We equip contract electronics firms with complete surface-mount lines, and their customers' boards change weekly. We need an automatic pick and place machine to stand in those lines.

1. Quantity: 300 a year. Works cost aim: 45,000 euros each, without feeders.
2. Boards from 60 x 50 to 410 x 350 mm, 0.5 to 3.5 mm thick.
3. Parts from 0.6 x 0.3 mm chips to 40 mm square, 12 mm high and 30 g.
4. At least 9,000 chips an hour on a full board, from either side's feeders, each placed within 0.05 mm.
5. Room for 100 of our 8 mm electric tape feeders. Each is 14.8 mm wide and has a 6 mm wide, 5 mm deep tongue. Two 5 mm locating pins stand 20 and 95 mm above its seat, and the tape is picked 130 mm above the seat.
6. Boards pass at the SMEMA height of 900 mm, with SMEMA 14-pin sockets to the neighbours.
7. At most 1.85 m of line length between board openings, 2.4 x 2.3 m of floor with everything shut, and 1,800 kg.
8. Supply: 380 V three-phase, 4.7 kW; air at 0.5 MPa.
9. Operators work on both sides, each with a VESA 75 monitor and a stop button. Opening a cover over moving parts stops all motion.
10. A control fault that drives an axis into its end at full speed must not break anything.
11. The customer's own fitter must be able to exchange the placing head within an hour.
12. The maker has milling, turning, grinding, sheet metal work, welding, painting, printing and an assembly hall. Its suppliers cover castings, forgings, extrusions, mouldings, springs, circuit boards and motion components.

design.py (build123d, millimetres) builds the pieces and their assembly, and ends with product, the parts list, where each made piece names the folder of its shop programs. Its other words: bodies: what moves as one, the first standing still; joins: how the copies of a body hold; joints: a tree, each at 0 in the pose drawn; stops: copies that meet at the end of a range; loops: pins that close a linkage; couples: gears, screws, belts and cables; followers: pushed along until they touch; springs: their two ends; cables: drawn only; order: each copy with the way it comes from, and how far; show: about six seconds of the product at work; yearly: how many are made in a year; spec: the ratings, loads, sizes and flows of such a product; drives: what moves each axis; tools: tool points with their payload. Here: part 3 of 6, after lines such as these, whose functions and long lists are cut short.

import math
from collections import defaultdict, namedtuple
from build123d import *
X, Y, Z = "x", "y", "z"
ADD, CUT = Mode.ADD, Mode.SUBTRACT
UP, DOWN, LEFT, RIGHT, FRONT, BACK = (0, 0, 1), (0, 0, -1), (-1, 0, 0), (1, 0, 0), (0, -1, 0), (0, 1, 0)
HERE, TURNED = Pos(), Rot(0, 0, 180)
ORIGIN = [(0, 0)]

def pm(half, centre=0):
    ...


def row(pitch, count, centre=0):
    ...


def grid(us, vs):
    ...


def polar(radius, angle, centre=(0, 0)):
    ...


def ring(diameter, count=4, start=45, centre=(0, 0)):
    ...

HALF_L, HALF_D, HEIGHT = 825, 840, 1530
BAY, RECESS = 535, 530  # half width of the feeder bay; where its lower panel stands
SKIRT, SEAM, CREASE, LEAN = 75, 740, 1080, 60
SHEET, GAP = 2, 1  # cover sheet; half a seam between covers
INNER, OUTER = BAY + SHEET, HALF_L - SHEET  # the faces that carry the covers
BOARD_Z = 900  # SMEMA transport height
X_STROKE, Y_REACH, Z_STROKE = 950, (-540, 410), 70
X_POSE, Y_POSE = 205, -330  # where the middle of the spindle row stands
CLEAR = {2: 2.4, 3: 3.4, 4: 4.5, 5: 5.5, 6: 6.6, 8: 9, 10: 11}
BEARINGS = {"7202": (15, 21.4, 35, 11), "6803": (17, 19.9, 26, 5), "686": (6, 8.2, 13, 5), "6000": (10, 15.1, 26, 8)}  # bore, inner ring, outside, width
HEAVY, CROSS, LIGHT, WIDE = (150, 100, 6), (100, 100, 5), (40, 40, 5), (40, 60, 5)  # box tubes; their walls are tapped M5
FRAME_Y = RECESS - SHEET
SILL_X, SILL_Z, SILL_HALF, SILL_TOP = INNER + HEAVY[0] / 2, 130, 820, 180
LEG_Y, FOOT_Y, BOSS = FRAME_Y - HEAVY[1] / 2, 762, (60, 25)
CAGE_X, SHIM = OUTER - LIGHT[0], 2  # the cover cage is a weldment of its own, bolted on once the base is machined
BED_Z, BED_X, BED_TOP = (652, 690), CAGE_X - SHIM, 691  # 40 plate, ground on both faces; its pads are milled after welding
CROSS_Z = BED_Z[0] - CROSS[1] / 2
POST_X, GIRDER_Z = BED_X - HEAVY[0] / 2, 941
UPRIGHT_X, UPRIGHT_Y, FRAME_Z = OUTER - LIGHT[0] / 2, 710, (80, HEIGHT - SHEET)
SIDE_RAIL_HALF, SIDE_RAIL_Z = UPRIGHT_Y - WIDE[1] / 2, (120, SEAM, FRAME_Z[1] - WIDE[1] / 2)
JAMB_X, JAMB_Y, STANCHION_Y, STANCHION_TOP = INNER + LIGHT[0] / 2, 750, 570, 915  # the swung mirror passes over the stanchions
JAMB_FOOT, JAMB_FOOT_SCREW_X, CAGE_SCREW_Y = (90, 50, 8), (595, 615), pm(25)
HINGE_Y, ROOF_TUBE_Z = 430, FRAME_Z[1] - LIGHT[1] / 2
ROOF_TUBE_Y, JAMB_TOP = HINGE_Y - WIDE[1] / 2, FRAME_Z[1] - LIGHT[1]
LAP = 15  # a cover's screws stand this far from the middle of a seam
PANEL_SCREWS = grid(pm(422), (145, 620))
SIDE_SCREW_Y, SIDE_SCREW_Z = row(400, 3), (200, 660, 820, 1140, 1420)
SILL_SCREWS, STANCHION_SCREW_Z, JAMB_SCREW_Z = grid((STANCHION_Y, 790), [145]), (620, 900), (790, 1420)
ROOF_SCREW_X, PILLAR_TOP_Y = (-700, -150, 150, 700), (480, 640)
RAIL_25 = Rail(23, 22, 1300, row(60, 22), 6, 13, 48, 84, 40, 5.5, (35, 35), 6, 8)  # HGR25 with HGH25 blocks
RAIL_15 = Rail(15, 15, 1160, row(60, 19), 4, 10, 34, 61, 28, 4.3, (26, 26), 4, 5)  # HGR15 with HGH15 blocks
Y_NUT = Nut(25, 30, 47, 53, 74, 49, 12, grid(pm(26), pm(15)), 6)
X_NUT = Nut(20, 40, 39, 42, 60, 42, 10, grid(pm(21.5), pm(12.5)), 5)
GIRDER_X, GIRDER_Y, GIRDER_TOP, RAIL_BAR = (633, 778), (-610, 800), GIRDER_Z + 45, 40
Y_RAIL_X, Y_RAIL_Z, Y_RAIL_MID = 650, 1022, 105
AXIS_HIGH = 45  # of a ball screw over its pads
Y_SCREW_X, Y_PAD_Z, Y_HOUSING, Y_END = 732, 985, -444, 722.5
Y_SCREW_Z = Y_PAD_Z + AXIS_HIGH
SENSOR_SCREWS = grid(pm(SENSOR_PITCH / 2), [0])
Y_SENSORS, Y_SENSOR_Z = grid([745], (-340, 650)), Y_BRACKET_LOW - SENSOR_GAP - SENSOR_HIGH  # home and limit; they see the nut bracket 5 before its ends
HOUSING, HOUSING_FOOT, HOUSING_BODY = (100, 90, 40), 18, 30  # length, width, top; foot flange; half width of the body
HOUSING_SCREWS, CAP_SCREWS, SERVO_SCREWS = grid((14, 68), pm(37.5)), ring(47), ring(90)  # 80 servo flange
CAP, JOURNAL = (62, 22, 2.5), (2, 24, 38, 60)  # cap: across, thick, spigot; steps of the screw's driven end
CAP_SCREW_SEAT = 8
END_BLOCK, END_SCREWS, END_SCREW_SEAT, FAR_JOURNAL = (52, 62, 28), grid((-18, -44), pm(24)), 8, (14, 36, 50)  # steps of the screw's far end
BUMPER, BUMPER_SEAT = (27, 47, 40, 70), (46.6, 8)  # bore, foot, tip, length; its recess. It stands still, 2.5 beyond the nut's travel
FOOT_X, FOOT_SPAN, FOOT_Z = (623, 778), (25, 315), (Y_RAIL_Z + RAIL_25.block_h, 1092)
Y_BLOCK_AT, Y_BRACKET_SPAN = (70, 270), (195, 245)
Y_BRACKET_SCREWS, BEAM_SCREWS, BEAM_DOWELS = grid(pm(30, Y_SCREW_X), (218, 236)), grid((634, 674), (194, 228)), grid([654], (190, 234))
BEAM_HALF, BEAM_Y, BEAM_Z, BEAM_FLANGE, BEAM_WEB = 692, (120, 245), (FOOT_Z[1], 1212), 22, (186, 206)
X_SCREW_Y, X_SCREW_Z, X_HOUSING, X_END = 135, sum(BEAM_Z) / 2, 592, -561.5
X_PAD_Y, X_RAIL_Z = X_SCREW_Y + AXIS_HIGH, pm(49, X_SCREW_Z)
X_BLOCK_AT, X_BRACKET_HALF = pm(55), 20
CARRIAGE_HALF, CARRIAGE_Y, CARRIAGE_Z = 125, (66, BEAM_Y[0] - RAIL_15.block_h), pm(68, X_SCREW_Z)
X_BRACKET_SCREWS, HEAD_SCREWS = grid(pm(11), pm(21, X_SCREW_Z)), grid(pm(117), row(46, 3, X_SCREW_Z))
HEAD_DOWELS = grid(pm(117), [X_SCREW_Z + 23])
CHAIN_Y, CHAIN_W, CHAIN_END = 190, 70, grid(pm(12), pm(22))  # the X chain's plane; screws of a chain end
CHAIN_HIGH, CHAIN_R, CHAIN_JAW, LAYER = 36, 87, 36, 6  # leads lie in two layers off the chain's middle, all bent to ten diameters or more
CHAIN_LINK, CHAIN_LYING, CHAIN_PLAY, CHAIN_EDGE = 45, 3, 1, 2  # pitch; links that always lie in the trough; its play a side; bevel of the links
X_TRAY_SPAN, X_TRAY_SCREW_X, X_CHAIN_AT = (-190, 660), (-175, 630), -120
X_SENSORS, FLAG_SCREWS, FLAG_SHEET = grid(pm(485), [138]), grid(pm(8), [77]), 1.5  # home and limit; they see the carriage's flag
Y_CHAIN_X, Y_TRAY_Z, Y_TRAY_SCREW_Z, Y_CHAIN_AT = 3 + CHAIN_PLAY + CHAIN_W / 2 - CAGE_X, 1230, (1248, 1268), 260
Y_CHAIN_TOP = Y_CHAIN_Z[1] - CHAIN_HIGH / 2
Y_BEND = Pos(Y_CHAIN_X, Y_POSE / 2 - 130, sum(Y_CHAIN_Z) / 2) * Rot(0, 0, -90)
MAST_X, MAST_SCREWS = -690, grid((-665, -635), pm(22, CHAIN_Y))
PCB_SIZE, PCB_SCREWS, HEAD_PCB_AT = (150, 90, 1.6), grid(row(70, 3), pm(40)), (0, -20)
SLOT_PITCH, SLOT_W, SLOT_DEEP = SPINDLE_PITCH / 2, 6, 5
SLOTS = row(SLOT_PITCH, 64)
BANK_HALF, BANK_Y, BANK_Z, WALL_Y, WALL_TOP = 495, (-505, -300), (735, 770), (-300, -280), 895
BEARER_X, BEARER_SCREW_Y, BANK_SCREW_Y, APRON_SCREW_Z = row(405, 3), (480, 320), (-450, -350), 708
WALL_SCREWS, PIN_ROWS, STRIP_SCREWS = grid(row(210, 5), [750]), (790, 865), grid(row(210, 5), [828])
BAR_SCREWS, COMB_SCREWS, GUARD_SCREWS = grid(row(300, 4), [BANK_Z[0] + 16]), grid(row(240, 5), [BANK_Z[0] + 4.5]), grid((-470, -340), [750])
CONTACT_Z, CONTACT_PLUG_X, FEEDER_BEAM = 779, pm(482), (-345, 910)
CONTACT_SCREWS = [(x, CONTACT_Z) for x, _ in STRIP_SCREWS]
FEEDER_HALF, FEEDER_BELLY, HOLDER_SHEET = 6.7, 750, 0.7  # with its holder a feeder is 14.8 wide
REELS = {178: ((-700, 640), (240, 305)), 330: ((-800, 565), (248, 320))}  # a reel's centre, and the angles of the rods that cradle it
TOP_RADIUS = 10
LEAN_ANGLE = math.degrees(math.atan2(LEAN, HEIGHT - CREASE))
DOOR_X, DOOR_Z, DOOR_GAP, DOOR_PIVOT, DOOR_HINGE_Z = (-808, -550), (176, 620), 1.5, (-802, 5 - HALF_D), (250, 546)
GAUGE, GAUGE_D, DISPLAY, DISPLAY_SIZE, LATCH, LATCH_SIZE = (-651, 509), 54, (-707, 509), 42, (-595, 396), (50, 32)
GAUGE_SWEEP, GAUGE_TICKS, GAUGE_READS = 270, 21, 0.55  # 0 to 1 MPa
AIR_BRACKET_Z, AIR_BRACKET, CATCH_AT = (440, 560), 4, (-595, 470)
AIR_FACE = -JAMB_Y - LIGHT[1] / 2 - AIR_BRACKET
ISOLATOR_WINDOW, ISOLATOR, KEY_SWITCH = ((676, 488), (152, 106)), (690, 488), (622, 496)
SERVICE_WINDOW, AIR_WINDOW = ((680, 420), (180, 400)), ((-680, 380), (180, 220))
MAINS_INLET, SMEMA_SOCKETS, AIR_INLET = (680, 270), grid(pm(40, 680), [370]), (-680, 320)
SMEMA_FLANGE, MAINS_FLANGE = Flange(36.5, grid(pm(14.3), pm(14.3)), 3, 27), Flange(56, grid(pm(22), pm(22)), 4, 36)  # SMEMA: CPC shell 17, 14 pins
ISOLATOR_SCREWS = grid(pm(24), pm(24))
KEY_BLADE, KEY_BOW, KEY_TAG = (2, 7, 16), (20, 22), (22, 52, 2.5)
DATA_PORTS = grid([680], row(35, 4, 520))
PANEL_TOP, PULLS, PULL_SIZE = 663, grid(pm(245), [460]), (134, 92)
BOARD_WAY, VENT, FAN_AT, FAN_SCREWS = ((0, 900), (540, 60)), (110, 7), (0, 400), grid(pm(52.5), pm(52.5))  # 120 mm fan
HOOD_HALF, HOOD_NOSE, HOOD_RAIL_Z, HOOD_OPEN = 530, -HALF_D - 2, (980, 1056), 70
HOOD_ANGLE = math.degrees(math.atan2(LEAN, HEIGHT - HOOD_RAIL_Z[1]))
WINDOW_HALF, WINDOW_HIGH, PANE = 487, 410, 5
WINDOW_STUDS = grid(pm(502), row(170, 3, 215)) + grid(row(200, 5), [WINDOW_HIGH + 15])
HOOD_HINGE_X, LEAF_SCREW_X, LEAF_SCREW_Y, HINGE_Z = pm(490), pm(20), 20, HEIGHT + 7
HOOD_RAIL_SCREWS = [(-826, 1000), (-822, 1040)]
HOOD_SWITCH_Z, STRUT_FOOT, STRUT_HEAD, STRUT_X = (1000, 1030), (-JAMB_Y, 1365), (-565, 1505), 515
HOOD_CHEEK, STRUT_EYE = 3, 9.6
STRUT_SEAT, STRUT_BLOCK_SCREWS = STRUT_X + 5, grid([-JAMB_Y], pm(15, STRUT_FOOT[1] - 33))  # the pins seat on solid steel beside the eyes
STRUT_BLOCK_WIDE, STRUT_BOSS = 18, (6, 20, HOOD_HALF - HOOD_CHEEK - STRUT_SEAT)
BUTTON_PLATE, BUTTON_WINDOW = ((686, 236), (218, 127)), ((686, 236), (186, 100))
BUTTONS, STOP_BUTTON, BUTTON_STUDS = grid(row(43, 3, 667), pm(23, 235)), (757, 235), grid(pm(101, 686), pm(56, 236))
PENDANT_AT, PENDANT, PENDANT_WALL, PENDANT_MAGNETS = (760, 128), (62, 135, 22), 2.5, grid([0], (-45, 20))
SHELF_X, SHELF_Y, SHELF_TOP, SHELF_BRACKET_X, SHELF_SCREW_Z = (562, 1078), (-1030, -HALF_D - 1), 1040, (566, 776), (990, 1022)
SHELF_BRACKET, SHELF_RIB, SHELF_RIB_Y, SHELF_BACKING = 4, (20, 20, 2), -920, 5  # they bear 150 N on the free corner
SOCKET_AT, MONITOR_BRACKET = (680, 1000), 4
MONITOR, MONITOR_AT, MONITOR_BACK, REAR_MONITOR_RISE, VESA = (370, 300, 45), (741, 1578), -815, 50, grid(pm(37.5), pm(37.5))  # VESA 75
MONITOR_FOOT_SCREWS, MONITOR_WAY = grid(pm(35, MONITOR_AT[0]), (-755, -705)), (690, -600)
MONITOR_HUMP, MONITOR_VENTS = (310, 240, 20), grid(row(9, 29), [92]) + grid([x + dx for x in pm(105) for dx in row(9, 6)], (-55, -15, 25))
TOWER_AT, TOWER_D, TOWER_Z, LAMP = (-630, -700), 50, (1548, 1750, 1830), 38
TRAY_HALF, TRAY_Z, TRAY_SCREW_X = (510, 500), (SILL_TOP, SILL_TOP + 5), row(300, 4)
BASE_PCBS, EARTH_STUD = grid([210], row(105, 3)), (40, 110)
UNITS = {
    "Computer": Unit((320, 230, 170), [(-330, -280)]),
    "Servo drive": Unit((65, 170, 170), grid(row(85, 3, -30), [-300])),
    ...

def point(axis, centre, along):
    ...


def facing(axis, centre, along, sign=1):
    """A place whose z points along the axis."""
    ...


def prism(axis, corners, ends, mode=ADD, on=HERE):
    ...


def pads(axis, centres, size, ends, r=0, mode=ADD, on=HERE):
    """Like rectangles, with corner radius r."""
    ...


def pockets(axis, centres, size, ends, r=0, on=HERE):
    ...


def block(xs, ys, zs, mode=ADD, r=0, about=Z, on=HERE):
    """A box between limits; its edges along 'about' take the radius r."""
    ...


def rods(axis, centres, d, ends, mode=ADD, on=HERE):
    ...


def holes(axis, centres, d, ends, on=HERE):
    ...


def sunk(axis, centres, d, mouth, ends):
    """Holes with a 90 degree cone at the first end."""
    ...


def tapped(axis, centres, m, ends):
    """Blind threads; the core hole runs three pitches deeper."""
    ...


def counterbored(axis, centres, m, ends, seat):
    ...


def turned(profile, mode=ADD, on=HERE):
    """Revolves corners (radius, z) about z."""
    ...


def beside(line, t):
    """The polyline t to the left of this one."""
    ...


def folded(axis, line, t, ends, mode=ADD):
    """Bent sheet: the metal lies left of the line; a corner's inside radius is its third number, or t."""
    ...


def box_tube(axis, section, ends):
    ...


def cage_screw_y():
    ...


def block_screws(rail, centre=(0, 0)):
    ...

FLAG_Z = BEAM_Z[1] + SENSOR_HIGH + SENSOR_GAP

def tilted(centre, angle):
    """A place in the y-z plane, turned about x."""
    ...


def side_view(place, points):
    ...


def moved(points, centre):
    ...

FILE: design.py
def make_wear_strip():
    ys = (WALL_Y[0] - 2, WALL_Y[0])
    with BuildPart() as part:
        block(pm(BANK_HALF - 2), ys, (PIN_ROWS[0] + 10, PIN_ROWS[1] - 8), r=2, about=Y)
        sunk(Y, STRIP_SCREWS, CLEAR[3], 6.8, ys)  # the feeders' noses lie over these screws
    return part.part


def make_contact_rail():
    ys = (WALL_Y[0] - 2, WALL_Y[0])
    with BuildPart() as part:
        block(pm(BANK_HALF - 2), ys, pm(6, CONTACT_Z))
        rods(Y, grid(CONTACT_PLUG_X, [CONTACT_Z]), 7, (ys[1], WALL_Y[1] + 4))  # keyed sockets: bus, 24 V
        sunk(Y, CONTACT_SCREWS, CLEAR[3], 6.8, ys)
    return part.part


def make_clamp_bar():
    """It lies lower than the comb, so that the feeders' catches drop behind the comb."""
    low, top, face = BANK_Z[0], BANK_Z[1] - SLOT_DEEP - 2, BANK_Y[0]
    with BuildPart() as part:
        prism(X, [(face, low), (face, top), (face - 20, top), (face - 20, low)], pm(BANK_HALF))
        counterbored(Y, BAR_SCREWS, 5, (face - 20, face), face - 14)
        tapped(Y, COMB_SCREWS, 3, (face - 20, face - 13))
    return part.part


def make_comb():
    ys = (BANK_Y[0] - 23, BANK_Y[0] - 20)
    with BuildPart() as part:
        block(pm(BANK_HALF), ys, (BANK_Z[0], BANK_Z[1] - SLOT_DEEP), r=1.5, about=Y)
        pockets(Y, grid(SLOTS, [BANK_Z[0] + 18]), (10.5, 18), ys)
        holes(Y, COMB_SCREWS, CLEAR[3], ys)
    return part.part


def make_guard():
    with BuildPart() as part:
        prism(X, [(-520, BANK_Z[0]), (WALL_Y[1], BANK_Z[0]), (WALL_Y[1], 920, 5), (-365, 920, 10), (-520, 800, 10)], (0, 8))
        holes(X, GUARD_SCREWS, CLEAR[5], (0, 8))
        holes(X, moved(SENSOR_SCREWS, FEEDER_BEAM), 3, (0, 8))
    return part.part


def make_feeder(reel):
    """A tape feeder in its slot, made for a reel of that size."""
    seat, nose, half = BANK_Z[1], WALL_Y[0] - 2, FEEDER_HALF
    tail = -800 if reel < 200 else -900
    with BuildPart() as part:
        prism(X, [(nose, seat), (nose, BOARD_Z), (-470, BOARD_Z, 20), (-560, 880, 30), (tail + 70, 850, 20), (tail + 20, 845, 12), (tail, 790, 20), (tail + 20, FEEDER_BELLY, 20), (-560, FEEDER_BELLY, 8), (-560, seat)], pm(half))
        prism(X, [(-330, BOARD_Z), (-330, BOARD_Z + 3), (-450, BOARD_Z + 3), (-450, BOARD_Z)], pm(half - 1))  # tape guide
        block(pm(SLOT_W / 2 - 0.05), (BANK_Y[0], nose), (seat - SLOT_DEEP + 0.2, seat))
        for z in PIN_ROWS:
            turned([(0, 0), (2.48, 0), (2.48, 9), (1, 14), (0, 14)], on=facing(Y, (0, z), nose))
        folded(X, [(nose - 8, BOARD_Z), (nose - 8, seat + 10, 25), (-590, seat + 10, 12), (-590, FEEDER_BELLY)], 3, pm(4.5), CUT)  # the spent tape runs back, and falls out before the bank
        comb, crest = BANK_Y[0] - 20, seat - SLOT_DEEP
        prism(X, [(-562, crest + 0.2), (comb, crest + 0.2), (comb, crest - 0.7), (comb + 6, crest + 0.2), (comb + 6, crest + 1.7), (-562, crest + 1.7)], pm(3))  # sprung catch
        holes(X, [(-345, 858), (-620, 810), (tail + 80, 790)], 44, pm(half))
        pockets(X, [(-460, 830)], (110, 40), pm(half), 15)
    return part.part


def make_reel_holder(reel):
    """The reel rolls in from the tail; its hub bulges into the side plates' openings."""
    (centre, angles), r, top, half = REELS[reel], reel / 2, FEEDER_BELLY + 15, FEEDER_HALF
    shape = [(-600, top), *[(*polar(r + 26, angle, centre), 15) for angle in angles[::-1]], (centre[0] - 1.1 * r, centre[1] - 0.2 * r, 25), (centre[0] - 0.6 * r, centre[1] + 0.7 * r, 30), (centre[0] - 30, top)]
    with BuildPart() as part:
        prism(X, shape, (half, half + HOLDER_SHEET))
        prism(X, shape, (-half - HOLDER_SHEET, -half))
        holes(X, [centre], 0.7 * r, pm(SLOT_PITCH))
        rods(X, [polar(r + 6, angle, centre) for angle in angles], 12, pm(half))
    return part.part


# ---- Covers
PILLAR_FACE = tilted((-HALF_D, CREASE), -LEAN_ANGLE)  # z runs up the leaning face, y into it
HOOD_FACE = tilted((HOOD_NOSE, HOOD_RAIL_Z[1]), -HOOD_ANGLE)
PILLAR_LINE = [(-HINGE_Y - GAP, HEIGHT), (LEAN - HALF_D, HEIGHT, TOP_RADIUS), (-HALF_D, CREASE), (-HALF_D, SEAM + GAP)]
HOOD_LINE = [(-HINGE_Y - 4, HEIGHT), (HOOD_NOSE + LEAN, HEIGHT, TOP_RADIUS), (HOOD_NOSE, HOOD_RAIL_Z[1])]
FACE = (-HALF_D, SHEET - HALF_D)


def window_studs(window):
    (x, z), (w, h) = window
    return grid(pm(w / 2 + 12, x), pm(h / 2 - 10, z))


def earth_stud(window):
    (x, z), (w, _) = window
    return (x + w / 2 + 12, z)


def make_lower_pillar(hand, window=None):
    """With a window for a recessed plate, or else the doorway."""
    line = [(hand * BAY, -RECESS + 1), (hand * BAY, -HALF_D), (hand * HALF_L, -HALF_D), (hand * HALF_L, -UPRIGHT_Y - GAP)]
    with BuildPart() as part:
        folded(Z, line[::hand], SHEET, (SKIRT, SEAM - GAP))
        holes(X, [(-y, z) for y, z in SILL_SCREWS + [(STANCHION_Y, STANCHION_SCREW_Z[0])]], 6, (hand * BAY, hand * INNER))
        holes(X, grid([-UPRIGHT_Y - LAP], SIDE_SCREW_Z[:2]), 6, (hand * OUTER, hand * HALF_L))
        if window:
            pockets(Y, [window[0]], window[1], FACE, 4)
            holes(Y, window_studs(window), 4, FACE)
        else:
            block(DOOR_X, FACE, DOOR_Z, CUT, 5, Y)
    return part.part


def keyed_hole(centre, ys):
    """IEC 60947-5-1: the notch keeps a 22 mm unit from turning."""
    holes(Y, [centre], 22.5, ys)
    block(pm(1.6, centre[0]), ys, (centre[1], centre[1] + 12.9), CUT)


def make_inset_plate(window):
    ys = (FACE[1], FACE[1] + SHEET)
    with BuildPart() as part:
        pads(Y, [window[0]], (window[1][0] + 44, window[1][1] + 16), ys, 4)
        holes(Y, window_studs(window), CLEAR[4], ys)
        if window == AIR_WINDOW:
            holes(Y, [AIR_INLET], 22.5, ys)
        else:
            holes(Y, [earth_stud(window)], 4, ys)  # a pad of 16 round it is masked, and stays bare
        if window == ISOLATOR_WINDOW:
            holes(Y, [ISOLATOR], 22.5, ys)
            holes(Y, moved(ISOLATOR_SCREWS, ISOLATOR), CLEAR[4], ys)
            keyed_hole(KEY_SWITCH, ys)
        if window == SERVICE_WINDOW:
            holes(Y, [MAINS_INLET], MAINS_FLANGE.cut_out, ys)
            holes(Y, moved(MAINS_FLANGE.screws, MAINS_INLET), CLEAR[4], ys)
            holes(Y, SMEMA_SOCKETS, SMEMA_FLANGE.cut_out, ys)
            holes(Y, [p for c in SMEMA_SOCKETS for p in moved(SMEMA_FLANGE.screws, c)], 3, ys)
            pockets(Y, DATA_PORTS, (42, 12), ys, 2)
    return part.part


def make_panel_unit(front, back=40, keyed=False):
    """A 22 mm panel unit: z = 0 is the panel's face, 'front' the outline before it."""
    with BuildPart() as part:
        turned([(0, -back), (9, -back), (9, -14), (11, -14), (11, 0), *front])
        if keyed:
            block(pm(1.5), (10, 12.7), (0.2 - SHEET, 0))
    return part.part


def make_flanged_socket(flange, mouth, high):
    r = flange.cut_out / 2 - 0.5
    with BuildPart() as part:
        turned([(0, -40), (r - 3, -40), (r, -14), (r, 0), (mouth / 2, 0), (mouth / 2, high), (mouth / 2 - 2, high), (mouth / 2 - 2, 6), (0, 6)])
        pads(Z, ORIGIN, (flange.across, flange.across), (0, 3), 3)
        holes(Z, flange.screws, CLEAR[flange.m], (0, 3))
    return part.part


BUTTON_HEAD_LINE = [(14, 0), (14, 5), (11, 6), (11, 9, 1.5), (0, 10)]


def make_stop_button():
    with BuildPart() as part:
        add(make_panel_unit([(14, 0), (14, 12), (10, 12), (10, 18), (20, 18), (20, 28, 5), (0, 32)], keyed=True))
        holes(Z, ring(43, 12), 5, (18, 32))  # grips: it is released by a turn
    return part.part


def make_key_switch():
    thick, wide, long = KEY_BLADE
    with BuildPart() as part:
        add(make_panel_unit([(14, 0), (14, 5), (9, 8), (0, 8)], keyed=True))
        pockets(Z, ORIGIN, (thick + 0.1, wide + 0.1), (8, 8 - long))
    return part.part


def make_key():
    (thick, wide, long), (across, out) = KEY_BLADE, KEY_BOW
    with BuildPart() as part:
        pads(Z, ORIGIN, (thick, wide), (8 - long, 9))
        block(pm(thick), pm(across / 2), (9, 9 + out), r=6, about=X)
        holes(X, [KEY_EYE], 5, pm(thick))
    return part.part


KEY_EYE = (-4, 3 + KEY_BOW[1])


def make_key_tag():
    """It hangs from its cord."""
    wide, long, thick = KEY_TAG
    with BuildPart() as part:
        pads(Z, [(0, 5 - long / 2)], (wide, long), pm(thick / 2), 5)
        holes(Z, ORIGIN, 4, pm(thick / 2))
        pockets(Z, [(0, -long / 2)], (wide - 6, long - 20), (thick / 2, 0.5), 1)
    return part.part


def make_isolator():
    with BuildPart() as part:
        add(make_panel_unit([(0, 0)], 70))
        pads(Z, ORIGIN, (74, 74), (0, 8), 5)
        holes(Z, ISOLATOR_SCREWS, 4, (0, 6.5))
    return part.part


def make_isolator_knob():
    with BuildPart() as part:
        turned([(0, 8), (33, 8), (31, 22, 3), (0, 22)])
        pads(Z, ORIGIN, (14, 62), (22, 38), 5)
    return part.part


def make_snap_in(face, body, deep, hollow):
    """A unit that snaps into a window in 2 mm sheet: z = 0 is the sheet's face."""
    with BuildPart() as part:
        pads(Z, ORIGIN, face, (0, 2), 3)
        pads(Z, ORIGIN, body, (0, -deep), 2)
        for side in (-1, 1):
            prism(X, [(side * body[1] / 2, -SHEET), (side * (body[1] / 2 + 0.7), -SHEET), (side * body[1] / 2, -SHEET - 5)], pm(body[0] / 4))
        pockets(Z, ORIGIN, (body[0] - hollow, body[1] - hollow), (2, 2 - deep), 1)
    return part.part


def make_pull_flap():
    with BuildPart() as part:
        block(pm(PULL_SIZE[0] / 2 - 9), (2, PULL_SIZE[1] / 2 - 9), (-2, 1))
    return part.part


def make_door():
    with BuildPart() as part:
        block((DOOR_X[0] + DOOR_GAP, DOOR_X[1] - DOOR_GAP), FACE, (DOOR_Z[0] + DOOR_GAP, DOOR_Z[1] - DOOR_GAP), r=3.5, about=Y)
        holes(Y, [GAUGE], GAUGE_D + 3, FACE)
        pockets(Y, [DISPLAY], (DISPLAY_SIZE + 3, DISPLAY_SIZE + 3), FACE, 2)
        pockets(Y, [LATCH], (LATCH_SIZE[0] - 5.6, LATCH_SIZE[1] - 5.6), FACE, 2)
    return part.part


def make_door_hinge(moving):
    """A concealed weld-on hinge, about its pin."""
    back, wall = FACE[1] - DOOR_PIVOT[1], -OUTER - DOOR_PIVOT[0]
    with BuildPart() as part:
        if moving:
            rods(Z, ORIGIN, 6, pm(10))
            block((0, 30), (back, back + 2), pm(10))
            holes(Z, ORIGIN, 3.06, pm(10))
        else:
            rods(Z, ORIGIN, 3, pm(20))
            for zs in ((10.1, 20), (-20, -10.1)):
                prism(Z, [(2.5, -2.5, 2), (2.5, 14), (wall, 14), (wall, 10), (-2.5, 10), (-2.5, -2.5, 2)], zs)
            block((wall, wall + 2), (10, 40), pm(20))
    return part.part


def make_air_bracket():
    ys = (AIR_FACE, AIR_FACE + AIR_BRACKET)
    with BuildPart() as part:
        block((-750, -INNER - 3), ys, (AIR_BRACKET_Z[0] - 15, AIR_BRACKET_Z[1] + 15), r=5, about=Y)
        holes(Y, grid([-JAMB_X], AIR_BRACKET_Z), CLEAR[5], ys)
        holes(Y, air_screws(), 4, ys)
        holes(Y, [GAUGE, DISPLAY], 24, ys)  # ways for hoses and lead
    return part.part


def air_screws():
    return grid((GAUGE[0], DISPLAY[0]), pm(42, GAUGE[1])) + grid([CATCH_AT[0]], pm(20, CATCH_AT[1]))


def make_air_unit(size, round_face, pitch, reach):
    """A unit on a foot, which reaches forward to the door."""
    with BuildPart() as part:
        pads(Z, ORIGIN, (16, 2 * pitch + 14), (0, 3), 3)
        pads(Z, ORIGIN, (size, size), (0, reach), size / 2 - 0.01 if round_face else 2)
        holes(Z, grid([0], pm(pitch)), CLEAR[4], (0, 3))
        if round_face:
            holes(Z, ORIGIN, size - 12, (reach, reach - 2))
        elif size == DISPLAY_SIZE:
            pockets(Z, [(0, 4)], (size - 12, size - 20), (reach, reach - 2), 1)
            rods(Z, grid(row(10, 3), [-14]), 6, (reach, reach + 1))  # setting keys
    return part.part


def make_gauge_dial():
    r = GAUGE_D / 2 - 6.05
    with BuildPart() as part:
        rods(Z, ORIGIN, 2 * r, (0, 1))
        for k, angle in enumerate(row(GAUGE_SWEEP / (GAUGE_TICKS - 1), GAUGE_TICKS)):
            block(pm(0.3), (r - (3 if k % 2 else 5), r - 1), (1, 0.6), CUT, on=Rot(0, 0, angle))
    return part.part


def make_gauge_needle():
    with BuildPart() as part:
        prism(Z, [(-1.2, -6), (1.2, -6), (0.2, 18), (-0.2, 18)], (1.3, 1.7), on=Rot(0, 0, GAUGE_SWEEP * (0.5 - GAUGE_READS)))
        rods(Z, ORIGIN, 5, (1, 1.9))
    return part.part


def make_pillar_face(hand, console=False, tower=False):
    xs, top = (hand * BAY, hand * HALF_L), (HEIGHT - SHEET, HEIGHT)
    with BuildPart() as part:
        folded(X, PILLAR_LINE, SHEET, xs)
        holes(Z, grid((hand * JAMB_X, hand * UPRIGHT_X), [-y for y in PILLAR_TOP_Y]), 6, top)
        if console:
            pockets(Y, [BUTTON_WINDOW[0]], BUTTON_WINDOW[1], (0, SHEET), 4, PILLAR_FACE)
            holes(Y, BUTTON_STUDS, CLEAR[4], (0, SHEET), PILLAR_FACE)
            holes(Y, shelf_screws(), 6, FACE)
            holes(Y, [SOCKET_AT], 22.5, FACE)
            holes(Z, MONITOR_FOOT_SCREWS, 5.4, top)
            holes(Z, [MONITOR_WAY], 30, top)
        if tower:
            holes(Z, [TOWER_AT], 22.5, top)
    return part.part


def shelf_screws():
    return grid([x + 21 for x in SHELF_BRACKET_X], SHELF_SCREW_Z)


def make_shelf_backing():
    ys = (FACE[1], FACE[1] + SHELF_BACKING)
    with BuildPart() as part:
        block((INNER, OUTER), ys, pm(40, sum(SHELF_SCREW_Z) / 2), r=3, about=Y)
        holes(Y, shelf_screws(), 5, ys)
        holes(Y, [SOCKET_AT], 36, ys)
    return part.part

def make_grommet():
    with BuildPart() as part:
        turned([(13.3, -8), (14.9, -8), (15.6, -SHEET), (14.9, -SHEET), (14.9, 0), (17, 0), (17, 2), (14.3, 2), (13.3, 1)])
    return part.part


def make_pillar_cheek(inner):
    end, corner, crease, foot = beside(PILLAR_LINE, SHEET)
    front = [end, (*corner, TOP_RADIUS), (*crease, SHEET), foot]
    with BuildPart() as part:
        if inner:
            step = -STANCHION_Y - LIGHT[1] / 2 - 5  # behind it the edge lies under the mirror's swing
            prism(X, front + [(1 - RECESS, foot[1]), (1 - RECESS, STANCHION_TOP, 10), (step, STANCHION_TOP, 10), (step, 950, 10), (-705, 950, 10), (-705, 1470, 10), (end[0], 1470)], (0, SHEET))
            holes(X, grid([-JAMB_Y], JAMB_SCREW_Z) + [(-STANCHION_Y, STANCHION_SCREW_Z[1])], 6, (0, SHEET))
            holes(X, grid([-JAMB_Y], HOOD_SWITCH_Z), CLEAR[4], (0, SHEET))
            holes(X, STRUT_BLOCK_SCREWS, CLEAR[5], (0, SHEET))
        else:
            prism(X, [(-UPRIGHT_Y - GAP, end[1]), *front[1:], (-UPRIGHT_Y - GAP, foot[1])], (0, SHEET))
            holes(X, grid([-UPRIGHT_Y - LAP], SIDE_SCREW_Z[2:]), 6, (0, SHEET))
    return part.part


def side_screws(upper):
    rails = (SEAM + LAP, SIDE_RAIL_Z[2]) if upper else (SIDE_RAIL_Z[0] - LAP, SEAM - LAP)
    return grid(SIDE_SCREW_Y, rails) + grid(pm(UPRIGHT_Y - LAP), SIDE_SCREW_Z[2:] if upper else SIDE_SCREW_Z[:2])


def make_side_panel(upper):
    xs = (OUTER, HALF_L)
    with BuildPart() as part:
        block(xs, pm(UPRIGHT_Y - GAP), (SEAM + GAP, FRAME_Z[1]) if upper else (SKIRT, SEAM - GAP), r=1, about=X)
        holes(X, side_screws(upper), 6, xs)
        if upper:
            pockets(X, [BOARD_WAY[0]], BOARD_WAY[1], xs, 10)
            pockets(X, grid([y + dy for y in pm(380) for dy in pm(65)], row(16, 6, 1140)), VENT, xs, VENT[1] / 2)
        else:
            pockets(X, grid((-450, FAN_AT[0], 450), row(14, 7, FAN_AT[1])), (90, VENT[1]), xs, VENT[1] / 2)
            holes(X, moved(FAN_SCREWS, FAN_AT), CLEAR[4], xs)
    return part.part


def make_fan():
    with BuildPart() as part:
        pads(Z, ORIGIN, (120, 120), (0, 25), 5)
        holes(Z, ORIGIN, 114, (0, 25))
        rods(Z, ORIGIN, 44, (2, 25))
        for angle in (0, 60, 120):
            block(pm(58), pm(3), (20, 25), on=Rot(0, 0, angle))
        holes(Z, FAN_SCREWS, 4, (0, 25))
    return part.part


def roof_screws():
    return grid(ROOF_SCREW_X, pm(ROOF_TUBE_Y)) + grid(pm(UPRIGHT_X), pm(200))


def leaf_screws(y):
    return grid([x + dx for x in HOOD_HINGE_X for dx in LEAF_SCREW_X], [y])


def make_roof():
    zs = (HEIGHT - SHEET, HEIGHT)
    with BuildPart() as part:
        block(pm(HALF_L), pm(HINGE_Y - GAP), zs, r=1)
        holes(Z, roof_screws(), 6, zs)
        holes(Z, leaf_screws(LEAF_SCREW_Y - HINGE_Y) + leaf_screws(HINGE_Y - LEAF_SCREW_Y), 5, zs)
    return part.part


def make_lower_panel():
    ys = (-RECESS, -FRAME_Y)
    with BuildPart() as part:
        folded(X, [(-RECESS, PANEL_TOP), (-RECESS, SKIRT), (-RECESS + 25, SKIRT)], SHEET, pm(BAY - 3))
        holes(Y, PANEL_SCREWS, 6, ys)
        pockets(Y, PULLS, (PULL_SIZE[0] - 13.6, PULL_SIZE[1] - 13.6), ys, 2)
    return part.part


def make_apron():
    ys = (-RECESS, -FRAME_Y)
    with BuildPart() as part:
        block(pm(BAY - 3), ys, (BED_Z[1] - 2, BANK_Z[0] - 1), r=2, about=Y)
        holes(Y, grid(BEARER_X, [APRON_SCREW_Z]), 6, ys)
    return part.part


# ---- Hood
def make_hood():
    with BuildPart() as part:
        folded(X, HOOD_LINE, SHEET, pm(HOOD_HALF))
        block(pm(WINDOW_HALF), (-1, SHEET + 1), (-30, WINDOW_HIGH), CUT, 10, Y, HOOD_FACE)
        holes(Y, WINDOW_STUDS, 4, (0, SHEET), HOOD_FACE)
        holes(Z, leaf_screws(-HINGE_Y - LEAF_SCREW_Y), 5.4, (HEIGHT - SHEET, HEIGHT))
    return part.part


def make_hood_cheek():
    end, corner, foot = beside(HOOD_LINE, SHEET)
    low, back = HOOD_RAIL_Z[0], -803
    with BuildPart() as part:
        prism(X, [end, (*corner, TOP_RADIUS), foot, (foot[0], low, 25), (back, low, 3), (back, HOOD_RAIL_Z[1] + 20), (-748, 1474, 15), (-560, 1474, 15), (end[0], 1510)], (0, HOOD_CHEEK))
        holes(X, HOOD_RAIL_SCREWS, CLEAR[5], (0, HOOD_CHEEK))
        holes(X, [STRUT_HEAD], CLEAR[6], (0, HOOD_CHEEK))
    return part.part


def make_hood_rail():
    """A hollow extrusion with two screw ports, and a lip that backs the window's lower edge."""
    (low, top), nose, back, half = HOOD_RAIL_Z, HOOD_NOSE - 4, -800, HOOD_HALF - HOOD_CHEEK
    with BuildPart() as part:
        prism(X, [(nose, top - 0.5, 5), (nose, low, 28), (back, low, 3), (back, top - 0.5, 2)], pm(half))
        prism(X, side_view(HOOD_FACE, [(SHEET + PANE + y, z) for y, z in ((0.3, -1), (3.3, -1), (3.3, 14), (0.3, 14))]), pm(half))
        prism(X, [(nose + 4, top - 5, 2), (nose + 4, low + 27, 2), (-820, low + 27, 2), (-818, low + 4, 2), (back - 4, low + 4, 2), (back - 4, top - 23, 2), (-829, top - 23, 2), (-829, top - 5, 2)], pm(half), CUT)
        holes(X, HOOD_RAIL_SCREWS, 4.2, pm(half))
        for side in (-1, 1):
            holes(X, HOOD_RAIL_SCREWS, 5, (side * half, side * (half - 13)))
    return part.part


def make_window():
    ys = (SHEET, SHEET + PANE)
    with BuildPart() as part:
        block(pm(WINDOW_HALF + 30), ys, (1, WINDOW_HIGH + 30), r=6, about=Y)
        holes(Y, WINDOW_STUDS, 6, ys)
    return part.part


def make_hood_hinge(moving):
    """A butt hinge, about its pin."""
    side, low = (-1 if moving else 1), HEIGHT - HINGE_Z
    with BuildPart() as part:
        block(pm(30), (side * 6.5, side * 32), (low, low + 3))
        for xs in ([pm(14.9)] if moving else [(-30, -15), (15, 30)]):
            rods(X, ORIGIN, 12, xs)
            prism(X, [(0, -5), (side * 7, low), (side * 10, low + 3), (0, 3)], xs)
        rods(X, ORIGIN, 6.06 if moving else 6, pm(30), CUT if moving else ADD)
        holes(Z, grid(LEAF_SCREW_X, [side * LEAF_SCREW_Y]), CLEAR[4], (low, low + 3))
    return part.part


def swung(point_yz, angle):
    """Where a point of the hood stands when it is open by that angle."""
    return side_view(tilted((-HINGE_Y, HINGE_Z), -angle), [(point_yz[0] + HINGE_Y, point_yz[1] - HINGE_Z)])[0]


STRUT_SHUT, STRUT_OPEN = math.dist(STRUT_FOOT, STRUT_HEAD), math.dist(STRUT_FOOT, swung(STRUT_HEAD, HOOD_OPEN))


def make_strut(rod):
    """A gas spring along y from its lower eye, shut."""
    mouth, piston = STRUT_SHUT - 30, STRUT_SHUT - 40 - (STRUT_OPEN - STRUT_SHUT)
    with BuildPart() as part:
        if rod:
            rods(Y, ORIGIN, 8, (piston - 8, STRUT_SHUT))
            rods(Y, ORIGIN, 14.9, (piston - 8, piston))
        else:
            rods(Y, ORIGIN, 8, (0, 20))
            rods(Y, ORIGIN, 18, (20, mouth))
            holes(Y, ORIGIN, 15, (30, mouth - 10))
            holes(Y, ORIGIN, 8.06, (30, mouth))
        eye = [(STRUT_SHUT * rod, 0)]
        rods(X, eye, 16, pm(STRUT_EYE / 2))
        holes(X, eye, 8.1, pm(STRUT_EYE / 2))
    return part.part


def make_shoulder_screw(shoulder, thread):
    """From the face that it is screwed to."""
    with BuildPart() as part:
        turned([(0, -thread), (3, -thread), (3, 0), (4, 0), (4, shoulder), (6.5, shoulder), (6.5, shoulder + 5.5), (0, shoulder + 5.5)])
        prism(Z, ring(4.6, 6, 0), (shoulder + 5.5, shoulder + 2.5), CUT)
    return part.part


def make_strut_block():
    """About its pin. Tapped through, so that it serves on either side."""
    xs, screws = (0, BAY - STRUT_SEAT), moved(STRUT_BLOCK_SCREWS, (-STRUT_FOOT[0], -STRUT_FOOT[1]))
    with BuildPart() as part:
        block(xs, pm(STRUT_BLOCK_WIDE / 2), (screws[0][1] - 9, 9))
        holes(X, ORIGIN, 6, xs)
        holes(X, screws, CLEAR[5], xs)
    return part.part


def make_hood_switch():
    """The shut hood rests on its nose."""
    with BuildPart() as part:
        block(pm(10), (-800, -JAMB_Y + 12), (HOOD_SWITCH_Z[0] - 10, HOOD_SWITCH_Z[1] + 10), r=2, about=X)
        holes(X, grid([-JAMB_Y], HOOD_SWITCH_Z), CLEAR[4], pm(10))
    return part.part


# ---- Console
def make_button_plate():
    with BuildPart() as part:
        pads(Y, [BUTTON_PLATE[0]], BUTTON_PLATE[1], (-SHEET, 0), 4)
        holes(Y, BUTTONS, 22.5, (-SHEET, 0))
        keyed_hole(STOP_BUTTON, (-SHEET, 0))
        holes(Y, BUTTON_STUDS, 4, (-SHEET, 0))
    return part.part


def make_shelf():
    (x0, x1), (y0, y1), low = SHELF_X, SHELF_Y, SHELF_TOP - SHEET
    with BuildPart() as part:
        folded(X, [(y0, low + 16), (y0, low), (y1, low)], SHEET, (x0, x1 - 4))
        folded(Y, [(x0, low), (x1, low), (x1, low + 16)], SHEET, (y0 + 4, y1))
    return part.part


def make_shelf_bracket():
    low, top = SHELF_SCREW_Z[0] - 15, SHELF_TOP - SHEET
    with BuildPart() as part:
        folded(Z, [(32, -HALF_D), (0, -HALF_D), (0, SHELF_Y[0] + 25)], SHELF_BRACKET, (low, top))
        prism(X, [(-HALF_D - 20, low), (SHELF_Y[0] + 25, top - 12), (SHELF_Y[0] + 25, low)], (0, SHELF_BRACKET), CUT)
        block((0, SHELF_BRACKET), pm(SHELF_RIB[0] / 2 + 0.3, SHELF_RIB_Y), (top - SHELF_RIB[1], top), CUT)
        holes(Y, [(x - SHELF_BRACKET_X[0], z) for x, z in shelf_screws()[:2]], CLEAR[5], (-HALF_D, -HALF_D - SHELF_BRACKET))
    return part.part


def make_shelf_rib():
    with BuildPart() as part:
        box_tube(X, SHELF_RIB, (SHELF_BRACKET_X[0], SHELF_X[1] - 20))
    return part.part


def make_keyboard():
    with BuildPart() as part:
        prism(X, [(-72, 0), (72, 0), (72, 20, 3), (-72, 12, 3)], pm(165))
        pads(Z, grid(row(19, 16), row(21, 6)), (16, 17), (-2, 5), on=Pos(0, 0, 16) * Rot(3, 0, 0))
    return part.part


def make_mouse():
    with BuildPart() as part:
        prism(Y, [(-52, 0), (52, 0), (52, 16, 8), (14, 38, 50), (-52, 24, 14)], pm(30))
        pads(Z, ORIGIN, (104, 60), (0, 40), 26, Mode.INTERSECT)
        block((5, 52), pm(0.4), (14, 40), CUT)  # between its keys
        rods(Y, [(30, 21)], 20, pm(3))
    return part.part


def make_monitor_bracket():
    x = MONITOR_AT[0]
    with BuildPart() as part:
        folded(X, [(MONITOR_BACK, MONITOR_AT[1] + REAR_MONITOR_RISE + 62), (MONITOR_BACK, HEIGHT), (-690, HEIGHT)], MONITOR_BRACKET, pm(55, x))
        holes(Y, [p for rise in (0, REAR_MONITOR_RISE) for p in moved(VESA, (x, MONITOR_AT[1] + 12 + rise))], CLEAR[4], (MONITOR_BACK, MONITOR_BACK + MONITOR_BRACKET))
        holes(Z, MONITOR_FOOT_SCREWS, CLEAR[4], (HEIGHT, HEIGHT + MONITOR_BRACKET))
    return part.part


def make_monitor():
    w, h, deep = MONITOR
    *hump, back = MONITOR_HUMP
    with BuildPart() as part:
        pads(Y, ORIGIN, (w, h), (-deep, -back), 5)
        pockets(Y, ORIGIN, (w - 20, h - 20), (-back, -back - 4), 4)
        pads(Y, ORIGIN, hump, (-back - 4, 0), 12)
        fillet(part.edges().filter_by_position(Axis.Y, -0.1, 0.1), 10)
        pockets(Y, MONITOR_VENTS, (3, 26), (0, -3))
        pockets(Y, ORIGIN, (w - 31, h - 31), (-deep, 4 - deep))
        holes(Y, moved(VESA, (0, 12)), 4, (0, -9))
    return part.part


def make_screen():
    w, h, deep = MONITOR
    with BuildPart() as part:
        pads(Y, ORIGIN, (w - 34, h - 34), (2 - deep, 4 - deep))
    return part.part


def make_pendant():
    """Teaching pendant; it hangs on the pillar by two magnets."""
    w, h, deep = PENDANT
    with BuildPart() as part:
        for wall, mode in ((0, ADD), (PENDANT_WALL, CUT)):
            with BuildSketch(Plane.XY.offset(3 + deep)):
                RectangleRounded(w - 2 * wall, h - 2 * wall, 6 - wall)
            extrude(amount=deep - wall, dir=DOWN, taper=1, mode=mode)
        for level, radius in ((3, PENDANT_WALL + 1), (3 + PENDANT_WALL, 1)):
            fillet(part.edges().filter_by_position(Axis.Z, level - 0.1, level + 0.1), radius)
        rods(Z, PENDANT_MAGNETS, 16, (0, 3))
        holes(Z, PENDANT_MAGNETS, 12.3, (0, 3))
        prism(Y, [(-3, 3 + deep), (-2.7, deep - 4, 2.4), (2.7, deep - 4, 2.4), (3, 3 + deep)], (-h / 2, 4 - h / 2), CUT)  # notch for the cord
    return part.part


def make_keypad():
    w, h, deep = PENDANT
    with BuildPart() as part:
        pads(Z, ORIGIN, (w - 9, h - 9), (3 + PENDANT_WALL, 8), 3.2)
        pads(Z, ORIGIN, (w - 6, h - 6), (8, 2.5 + deep), 3.2)
        rods(Z, ring(24, 4, 0, (0, 8)) + grid(pm(12), (46, -24, -42)), 10, (2.5 + deep, 3.5 + deep))
    return part.part


def make_tower():
    base, pole, lamps = (z - HEIGHT for z in TOWER_Z)
    r = TOWER_D / 2
    with BuildPart() as part:
        turned([(5, -12), (11, -12), (11, 0), (r, 0), (r, 8), (12, base), (8.5, base), (8.5, pole), (r, pole + 14), (r, lamps), (0, lamps), (0, pole), (5, pole)])
    return part.part


def make_lamp():
    """A lens between two rims."""
    r = TOWER_D / 2
    with BuildPart() as part:
        turned([(0, 0), (r, 0), (r, 3), (r - 0.7, 3), (r - 0.7, LAMP - 4), (r, LAMP - 4), (r, LAMP, 1.5), (0, LAMP)])
    return part.part


# ---- Electrics
def unit_screws(name):
    w, d, _ = UNITS[name].size
    return grid(pm(w / 2 - 12) if w > 80 else [0], pm(d / 2 + 8))


def make_tray():
    half_x, half_y = TRAY_HALF
    low, top = TRAY_Z
    with BuildPart() as part:
        folded(Y, [(-half_x, low + 45), (-half_x, low), (half_x, low), (half_x, low + 45)], top - low, pm(half_y))
        holes(Z, grid(TRAY_SCREW_X, pm(LEG_Y)), 6, TRAY_Z)
        holes(Z, [p for name, unit in UNITS.items() for c in unit.places for p in moved(unit_screws(name), c)] + [EARTH_STUD], 5, TRAY_Z)
        holes(Z, [p for c in BASE_PCBS for p in moved(PCB_SCREWS, c)], 4.2, TRAY_Z)
    return part.part


def make_unit(name, kind):
    """A bought unit on its foot plate, with its sockets or terminals on top."""
    w, d, h = UNITS[name].size
    with BuildPart() as part:
        block(pm(w / 2), pm(d / 2 + 16), (0, 3))
        holes(Z, unit_screws(name), CLEAR[5], (0, 3))
        if kind == "coils":
            block(pm(w / 2), pm(d / 4), (3, h - 12))
            pads(Z, grid(row(w / 3, 3), [0]), (w / 3 - 6, d), (50, h - 60), 25)
        elif kind == "pump":
            block(pm(w / 4), pm(d / 3), (3, 40))
            rods(X, [(0, 20 + d / 2)], d, (-w / 2, w / 6))
            block((w / 6, w / 2), pm(d / 2 - 10), (30, h - 12), r=12, about=X)
            block(pm(w / 5), pm(25), (d, h - 12))
        else:
            block(pm(w / 2), pm(d / 2), (3, h - 12), r=2)
        if kind == "fins":
            pockets(Z, grid(row(8, int(w / 8) - 1), [d / 2]), (4, 50), (6, h))
        block(pm(min(w / 2 - 4, w / 5 if kind == "pump" else w)), pm(12), (h - 12, h))
    return part.part


def make_earth_lug(m):
    with BuildPart() as part:
        pads(Z, [(0, -4)], (10, 18), (0, 1), 5)
        rods(Y, [(0, 2.5)], 5, (-20, -9))
        holes(Z, ORIGIN, m + 0.3, (0, 1))
    return part.part


# ---- Where each copy goes, on which body, and in what order. Set screws, and all screws on beam and head, take thread locker.
PLACES, BODIES = defaultdict(list), defaultdict(list, frame=[])
JOINS, JOINTS, COUPLES, FOLLOWERS, DRIVES, STOPS, LOOPS, SPRINGS, TOOLS = [], [], [], [], [], [], [], [], []


class Bench:
    """Puts copies in order. Places and ways count from its base."""

    def __init__(self, base=HERE, body="frame", steps=None):
        self.base, self.body, self.steps = base, body, [] if steps is None else steps

    def at(self, place=HERE, body=None):
        return Bench(self.base * place, body or self.body, self.steps)

    def aside(self, place=HERE, body=None):
        return Bench(self.base * place, body or self.body)

    def spot(self, xyz):
        return [round(v, 3) for v in (self.base * Pos(xyz)).position]

    def way(self, xyz):
        return [round(v, 5) for v in (self.base * Pos(xyz)).position - self.base.position]

    def copy(self, name, place=HERE, body=None):
        PLACES[name].append(self.base * place)
        BODIES[body or self.body].append(copy := f"{name}-{len(PLACES[name])}")
        return copy

    def step(self, copies, way, travel):
        if way is None:
            self.steps.append({"put": copies, "in_place": "wound"})
        elif isinstance(way, list):
            self.steps.append({"put": copies, "path": [self.way(move) for move in way]})
        else:
            self.steps.append({"put": copies, "from": self.way(way), "travel": travel})
        return copies

    def put(self, name, place=HERE, way=UP, travel=60, body=None):
        return self.step([self.copy(name, place, body)], way, travel)[0]

    def several(self, name, places, way=UP, travel=60):
        return self.step([self.copy(name, place) for place in places], way, travel)

    def unit(self, parts, place=HERE, way=UP, travel=60):
        """The parts of one bought unit: names, or (name, body), or (name, body, place in the unit)."""
        parts = [(p, None) if isinstance(p, str) else p for p in parts]
        return self.step([self.copy(p[0], place * p[2] if len(p) > 2 else place, p[1]) for p in parts], way, travel)

    def fit(self, name, group, way=UP, travel=60):
        self.steps.append({"group": name, "steps": group.steps})
        self.step(["@" + name], way, travel)

    def screws(self, size, axis, centres, seat, sign=1, kind="Screw", then=None, lift=0):
        """Screws whose heads bear at 'seat' and look along sign x axis; 'then' leads on out of the cabinet."""
        travel = int(size.split("x")[1]) + 3
        way = [point(axis, (0, 0), sign * (travel + lift)), then] if then else point(axis, (0, 0), sign)
        return self.several(f"{kind} {size}", [facing(axis, c, seat, sign) for c in centres], way, travel)

    def buttons(self, size, axis, centres, seat, sign=1, then=None):
        return self.screws(size, axis, centres, seat, sign, "Button screw", then)

    def bearing(self, name, place, way, inner, outer):
        return self.unit([(f"Inner ring {name}", inner), (f"Outer ring {name}", outer)], place, way, BEARINGS[name][3] + 4)

    def joint(self, name, kind, on, at, axis, **more):
        """A joint that moves the body of its own name."""
        JOINTS.append({"name": name, "type": kind, "on": on, "moves": name, "at": self.spot(at), "axis": self.way(axis), **more})


def join(how, first, *others):
    JOINS.extend([other, first, how] for other in others)


def copies(name, piece):
    return [place * piece for place in PLACES[name]]


def fit_frame(shop):
    """All MIG welds. The base is stress relieved, and its seats and pads are milled and drilled, before the cover cage goes on. Returns the bed."""
    sides = [shop, shop.at(TURNED)]
    sills = [sides[0].put("Sill", Pos(SILL_X, 0, SILL_Z))]
    crosses = [s.put("Cross sill", Pos(0, -LEG_Y, SILL_Z), LEFT if s is shop else RIGHT) for s in sides]
    sills.append(sides[1].put("Sill", Pos(SILL_X, 0, SILL_Z), RIGHT))
    legs = []
    for side, sill in zip(sides, sills):
        join("weld", sill, *crosses)
        join("weld", sill, *side.several("Foot boss", [Pos(SILL_X, y, FRAME_Z[0] - BOSS[1]) for y in pm(FOOT_Y)], DOWN, 30))
        legs.append(side.several("Leg", [Pos(SILL_X, y, SILL_TOP) for y in pm(LEG_Y)]))
        join("weld", sill, *legs[-1])
    for k, side in enumerate(sides):
        join("weld", side.put("Cross tube", Pos(0, -LEG_Y, CROSS_Z), FRONT, 120), legs[k][0], legs[1 - k][1])
    bed = shop.put("Bed", Pos(0, 0, BED_Z[0]))
    join("weld", bed, *legs[0], *legs[1])
    for side, sill, girder in zip(sides, sills, ("Right girder", "Left girder")):
        posts = side.several("Post", [Pos(POST_X, y, BED_TOP) for y in pm(LEG_Y)])
        join("weld", bed, *posts)
        join("weld", shop.put(girder), *posts, side.put("Rail bar", Pos(Y_RAIL_X, Y_RAIL_MID if side is shop else -Y_RAIL_MID, GIRDER_TOP)))
        join("weld", sill, *side.several("Stanchion", [Pos(JAMB_X, y, 0) for y in pm(STANCHION_Y)]))
    cage, tops = shop.aside(), []
    for side in (cage, cage.at(TURNED)):
        rails = side.several("Side rail", [Pos(UPRIGHT_X, 0, z) for z in SIDE_RAIL_Z[:2]], RIGHT)
        uprights = side.several("Upright", [Pos(UPRIGHT_X, y, 0) for y in pm(UPRIGHT_Y)], RIGHT)
        tops.append(side.put("Top rail", Pos(UPRIGHT_X, 0, SIDE_RAIL_Z[2]), RIGHT))
        for upright in uprights:
            join("weld", upright, *rails, tops[-1])
    for k, side in enumerate((cage, cage.at(TURNED))):
        tube = side.put("Roof tube", Pos(0, -ROOF_TUBE_Y, ROOF_TUBE_Z))
        join("weld", tube, *tops)
        for hand, turn in ((1, HERE), (-1, TURNED)):
            arm = side.put("Roof arm", Pos(hand * JAMB_X, 0, ROOF_TUBE_Z))
            jamb = side.put("Door jamb" if (k, hand) == (0, -1) else "Jamb", Pos(hand * JAMB_X, -JAMB_Y, 0) * turn, DOWN)
            join("weld", arm, jamb, tube)
            join("weld", jamb, side.put("Jamb foot", Pos(0, -JAMB_Y, SILL_TOP) * turn, DOWN))
    shop.fit("cage", cage, UP, 1000)
    for side in sides:
        side.screws("M6x16", Z, grid(JAMB_FOOT_SCREW_X, pm(JAMB_Y)), SILL_TOP + JAMB_FOOT[2])
        side.several("Cage shim", [facing(X, (y, SEAM), BED_X) for y in cage_screw_y()], UP, 60)
        side.screws("M6x16", X, grid(cage_screw_y(), [SEAM]), CAGE_X + WIDE[2])
    for x, y in grid(pm(SILL_X), pm(FOOT_Y)):
        foot = shop.aside(Pos(x, y, 0))
        foot.put("Levelling foot")
        foot.put("Lock nut M24", Pos(0, 0, FRAME_Z[0] - BOSS[1] - 12), UP, 80)
        shop.fit(f"foot {x:.0f} {y:.0f}", foot, DOWN, 70)
    return bed


BEAM, HEAD = Pos(0, Y_POSE, 0), Pos(X_POSE, Y_POSE, 0)
ALONG_X = Rot(0, 90, 0)  # lays a part's z along +x


def fit_screw_drive(bench, axis, name, nut, length, nut_at, bracket, bracket_at, carried):
    """One ball screw with its bearings and motor. The bench's x runs along the screw toward the motor, from the housing's face."""
    spins, fixed, unit = name, bench.body, bench.aside()
    screw, ball_nut = unit.unit([(f"{axis} screw", spins), (f"{axis} nut", carried, Pos(nut_at, 0, 0))])
    unit.put(bracket, unit.base.inverse() * bracket_at, LEFT, length, carried)
    unit.at(body=carried).screws(f"M{nut.m}x{20 if nut.m == 5 else 25}", X, nut.screws, nut_at + nut.thick)
    far, end = unit.at(Pos(-length, 0, 0)), unit.aside(Pos(-length, 0, 0))
    join("press", end.put("End block"), end.put("Bumper", facing(X, (0, 0), -BUMPER_SEAT[1]), RIGHT, 15))
    unit.fit(f"{name} end", end, LEFT, 130)
    for x in (FAR_JOURNAL[0] + 11, FAR_JOURNAL[1]):
        far.unit([("Inner ring 7202", spins), ("Outer ring 7202", fixed)], Pos(-x, 0, 0) * ALONG_X, LEFT, 45)
    far.put("Bearing locknut", facing(X, (0, 0), -FAR_JOURNAL[1], -1), LEFT, 20, spins)
    housing = unit.aside()
    housing.put("Drive housing")
    for x in (JOURNAL[0] + 11, JOURNAL[0]):
        housing.unit([("Inner ring 7202", spins), ("Outer ring 7202", fixed)], Pos(x, 0, 0) * ALONG_X, LEFT, 30)
    cap = housing.put("Bearing cap", Pos(JOURNAL[0] - CAP[2], 0, 0) * ALONG_X, LEFT, 10)
    housing.screws("M5x16", X, CAP_SCREWS, JOURNAL[0] - CAP[2] - CAP_SCREW_SEAT, -1)
    join("press", cap, housing.put("Bumper", facing(X, (0, 0), JOURNAL[0] - CAP[2] - CAP[1] + BUMPER_SEAT[1], -1), LEFT, 15))
    unit.fit(f"{name} housing", housing, RIGHT, 160)
    unit.put("Bearing locknut", Pos(JOURNAL[1], 0, 0) * ALONG_X, RIGHT, 80, spins)
    coupling = unit.put("Coupling", Pos(44, 0, 0) * ALONG_X, RIGHT, 60, spins)
    motor, shaft = unit.unit([f"{axis} motor", (f"{axis} motor shaft", spins)], facing(X, (0, 0), HOUSING[0], -1) * (TURNED if axis == "Y" else Rot(0, 0, -90)), RIGHT, 40)
    unit.screws("M6x16", X, SERVO_SCREWS, HOUSING[0] + 8)
    join("clamp", coupling, screw, shaft)
    bench.fit(name, unit, UP, 100)
    bench.screws("M6x30", Z, HOUSING_SCREWS, HOUSING_FOOT - AXIS_HIGH)
    bench.screws("M6x65", Z, moved(END_SCREWS, (-length, 0)), END_SCREW_SEAT)
    bench.joint(spins, "hinge", fixed, (0, 0, 0), RIGHT)
    COUPLES.append({"follows": spins, "drive": carried, "ratio": (1 if axis == "Y" else -1) * 360 / nut.lead, "between": [screw, ball_nut], "unit": True})
    return [motor, shaft]


def fit_rail(bench, name, rail, size, blocks, carried, out=None):
    """The blocks are pushed aside for the screws under them."""
    _, *riders = bench.unit([f"{name} rail", *[(f"{name} block", carried, Pos(x, 0, 0)) for x in blocks]], way=UP, travel=20)
    hidden = [s for s in rail.screws if min(abs(s - x) for x in blocks) < rail.block_l / 2 + rail.m]
    bench.screws(size, Z, grid([s for s in rail.screws if s not in hidden], [0]), rail.seat, then=out, lift=rail.block_h)
    bench.screws(size, Z, grid(hidden, [0]), rail.seat)
    way = math.copysign(1, -blocks[0])
    far = max(way * (s - x) for s, x in grid(hidden, blocks)) + rail.block_l / 2 + 2 * rail.m
    bench.steps[-1]["aside"] = {rider: bench.way((way * far, 0, 0)) for rider in riders}


def fit_gantry(shop):
    y_range, x_range = [y - Y_POSE for y in Y_REACH], [x - X_POSE for x in pm(X_STROKE / 2)]
    motors = []
    for hand, name in ((1, "right Y screw"), (-1, "left Y screw")):
        for x, y in Y_SENSORS:
            fit_sensor(shop.at(Pos(hand * x, y, Y_SENSOR_Z)))
        fit_rail(shop.at(Pos(hand * Y_RAIL_X, Y_RAIL_MID, Y_RAIL_Z) * Rot(0, 0, 90)), "Y", RAIL_25, "M6x25", [Y_POSE + y - Y_RAIL_MID for y in Y_BLOCK_AT], "beam", (-1700, 0, 0))
        nut_at = Y_HOUSING - Y_POSE - Y_BRACKET_SPAN[0]
        motors.append(fit_screw_drive(shop.at(Pos(hand * Y_SCREW_X, Y_HOUSING, Y_SCREW_Z) * Rot(0, 0, -90)), "Y", name, Y_NUT, Y_END - Y_HOUSING, nut_at,
                                      "Y nut bracket", BEAM * Pos((hand - 1) * Y_SCREW_X, 0, 0), "beam"))
    beam = shop.aside(BEAM, "beam")
    fit_dowels(beam, beam.put("X beam"), Z, [(s * x, y) for x, y in BEAM_DOWELS for s in (-1, 1)], BEAM_Z[0] + 10, -1)
    for hand, name in ((1, "Right beam foot"), (-1, "Left beam foot")):
        beam.put(name, way=DOWN)
        beam.screws("M8x35", Z, [(hand * x, y) for x, y in BEAM_SCREWS], FOOT_Z[0] + 9, -1)
    for z in X_RAIL_Z:
        fit_rail(beam.at(facing(Y, (0, z), BEAM_Y[0], -1)), "X", RAIL_15, "M4x20", [X_POSE + x for x in X_BLOCK_AT], "head")
    nut_at = X_POSE + X_BRACKET_HALF - X_HOUSING
    x_motor = fit_screw_drive(beam.at(facing(Y, (X_HOUSING, X_SCREW_Z), X_SCREW_Y, -1)), "X", "X screw", X_NUT, X_HOUSING - X_END, nut_at,
                              "X nut bracket", HEAD, "head")
    carriage = beam.at(Pos(X_POSE, 0, 0), "head")
    fit_dowels(carriage, carriage.put("Carriage", way=FRONT), Y, HEAD_DOWELS, CARRIAGE_Y[0] + 10, -1)
    carriage.screws("M4x20", Y, [p for c in grid(X_BLOCK_AT, X_RAIL_Z) for p in block_screws(RAIL_15, c)], CARRIAGE_Y[1] - 15.5, -1)
    carriage.screws("M6x30", Y, X_BRACKET_SCREWS, CARRIAGE_Y[1] - 18, -1)
    top = beam.at(Pos(0, 0, BEAM_Z[1]))
    top.put("X chain tray")
    top.buttons("M5x10", Z, grid(X_TRAY_SCREW_X, [CHAIN_Y]), SHEET)
    fit_chain_end(top.at(Pos(X_CHAIN_AT, CHAIN_Y, SHEET)), False)
    for x, y in X_SENSORS:
        fit_sensor(top.at(Pos(x, y, 0)))
    carriage.several("Flag spacer", [Pos(x, y, CARRIAGE_Z[1]) for x, y in FLAG_SCREWS])
    carriage.put("Sensor flag")
    carriage.screws("M3x16", Z, FLAG_SCREWS, FLAG_Z + FLAG_SHEET)
    shop.fit("beam", beam, [(0, 0, 40), (1700, 0, 0)])
    beam = shop.at(BEAM, "beam")
    for hand in (1, -1):
        beam.screws("M6x30", Z, [(hand * u, v) for y in Y_BLOCK_AT for u, v in block_screws(RAIL_25, (Y_RAIL_X, y))], FOOT_Z[0] + 23)
        beam.screws("M6x35", Z, [(hand * x, y) for x, y in Y_BRACKET_SCREWS], FOOT_Z[0] + 23)
    shop.put("Y chain tray", way=[(60, 0, 30), (0, -1600, 0)])
    shop.buttons("M5x10", X, grid(pm(UPRIGHT_Y), Y_TRAY_SCREW_Z), 3 - CAGE_X)
    fit_chain_end(shop.at(Pos(Y_CHAIN_X, Y_CHAIN_AT, Y_TRAY_Z + 3) * Rot(0, 0, -90)))
    beam.put("Chain mast")
    beam.screws("M5x12", Z, MAST_SCREWS, BEAM_Z[1] + 3)
    fit_chain_end(beam.at(Pos(Y_CHAIN_X, CHAIN_Y, Y_CHAIN_TOP) * Rot(0, 0, -90)))
    fit_chain(shop.at(Y_BEND), "Y chain", "beam")
    shop.joint("beam", "slide", "frame", (0, Y_POSE + CHAIN_Y, FOOT_Z[0]), BACK, range=y_range)
    shop.joint("head", "slide", "beam", (X_POSE, Y_POSE + BEAM_Y[0], X_SCREW_Z), RIGHT, range=x_range)
    force = lambda torque, nut: round(torque * 2 * math.pi * 0.9 / nut.lead * 1000)
    DRIVES.append({"joint": "beam", "by": motors[0], "rated": 2 * force(3.2, Y_NUT), "peak": 2 * force(9.5, Y_NUT), "speed": 1670})  # the left motor gives half of this force, in step with the one named
    DRIVES.append({"joint": "head", "by": x_motor, "rated": force(2.4, X_NUT), "peak": force(7.1, X_NUT), "speed": 2000})


def fit_sensor(bench):
    bench.put("Home sensor")
    bench.screws("M3x8", Z, SENSOR_SCREWS, 4)


def fit_chain_end(bench, on_sheet=True):
    """Through 3 mm sheet it takes lock nuts."""
    bench.put("Chain end")
    bench.buttons("M5x16", Z, CHAIN_END, 4)
    if on_sheet:
        bench.several("Lock nut M5", [facing(Z, c, -3, -1) for c in CHAIN_END], DOWN, 10)


def fit_chain(bench, name, axis):
    """It rests in its trough; its bend rolls along, drawn by the end that moves."""
    bench.put(name, travel=40, body=name)
    bench.joint(name, "slide", bench.body, (-CHAIN_LYING * CHAIN_LINK / 2, 0, -CHAIN_R - CHAIN_HIGH / 2), RIGHT if axis == "head" else LEFT, lifts_off=True)
    COUPLES.append({"follows": name, "drive": axis, "ratio": 0.5, "cable": True})


def fit_dowels(bench, piece, axis, centres, start, sign=1, size="6x20"):
    """Pressed into the piece, from 'start' along sign x axis."""
    join("press", piece, *bench.several(f"Dowel {size}", [facing(axis, c, start, sign) for c in centres], point(axis, (0, 0), sign), 20))


def fit_pulley(bench, name, place, body, bore=5, travel=22):
    """A pulley and its set screw; it comes along its own axis."""
    seat = bench.at(place, body)
    wheel = seat.put(name, way=DOWN if travel < 0 else UP, travel=abs(travel))
    seat.screws("M3x4", X, [(0, 14)], bore / 2 + 4, kind="Set screw")
    return wheel
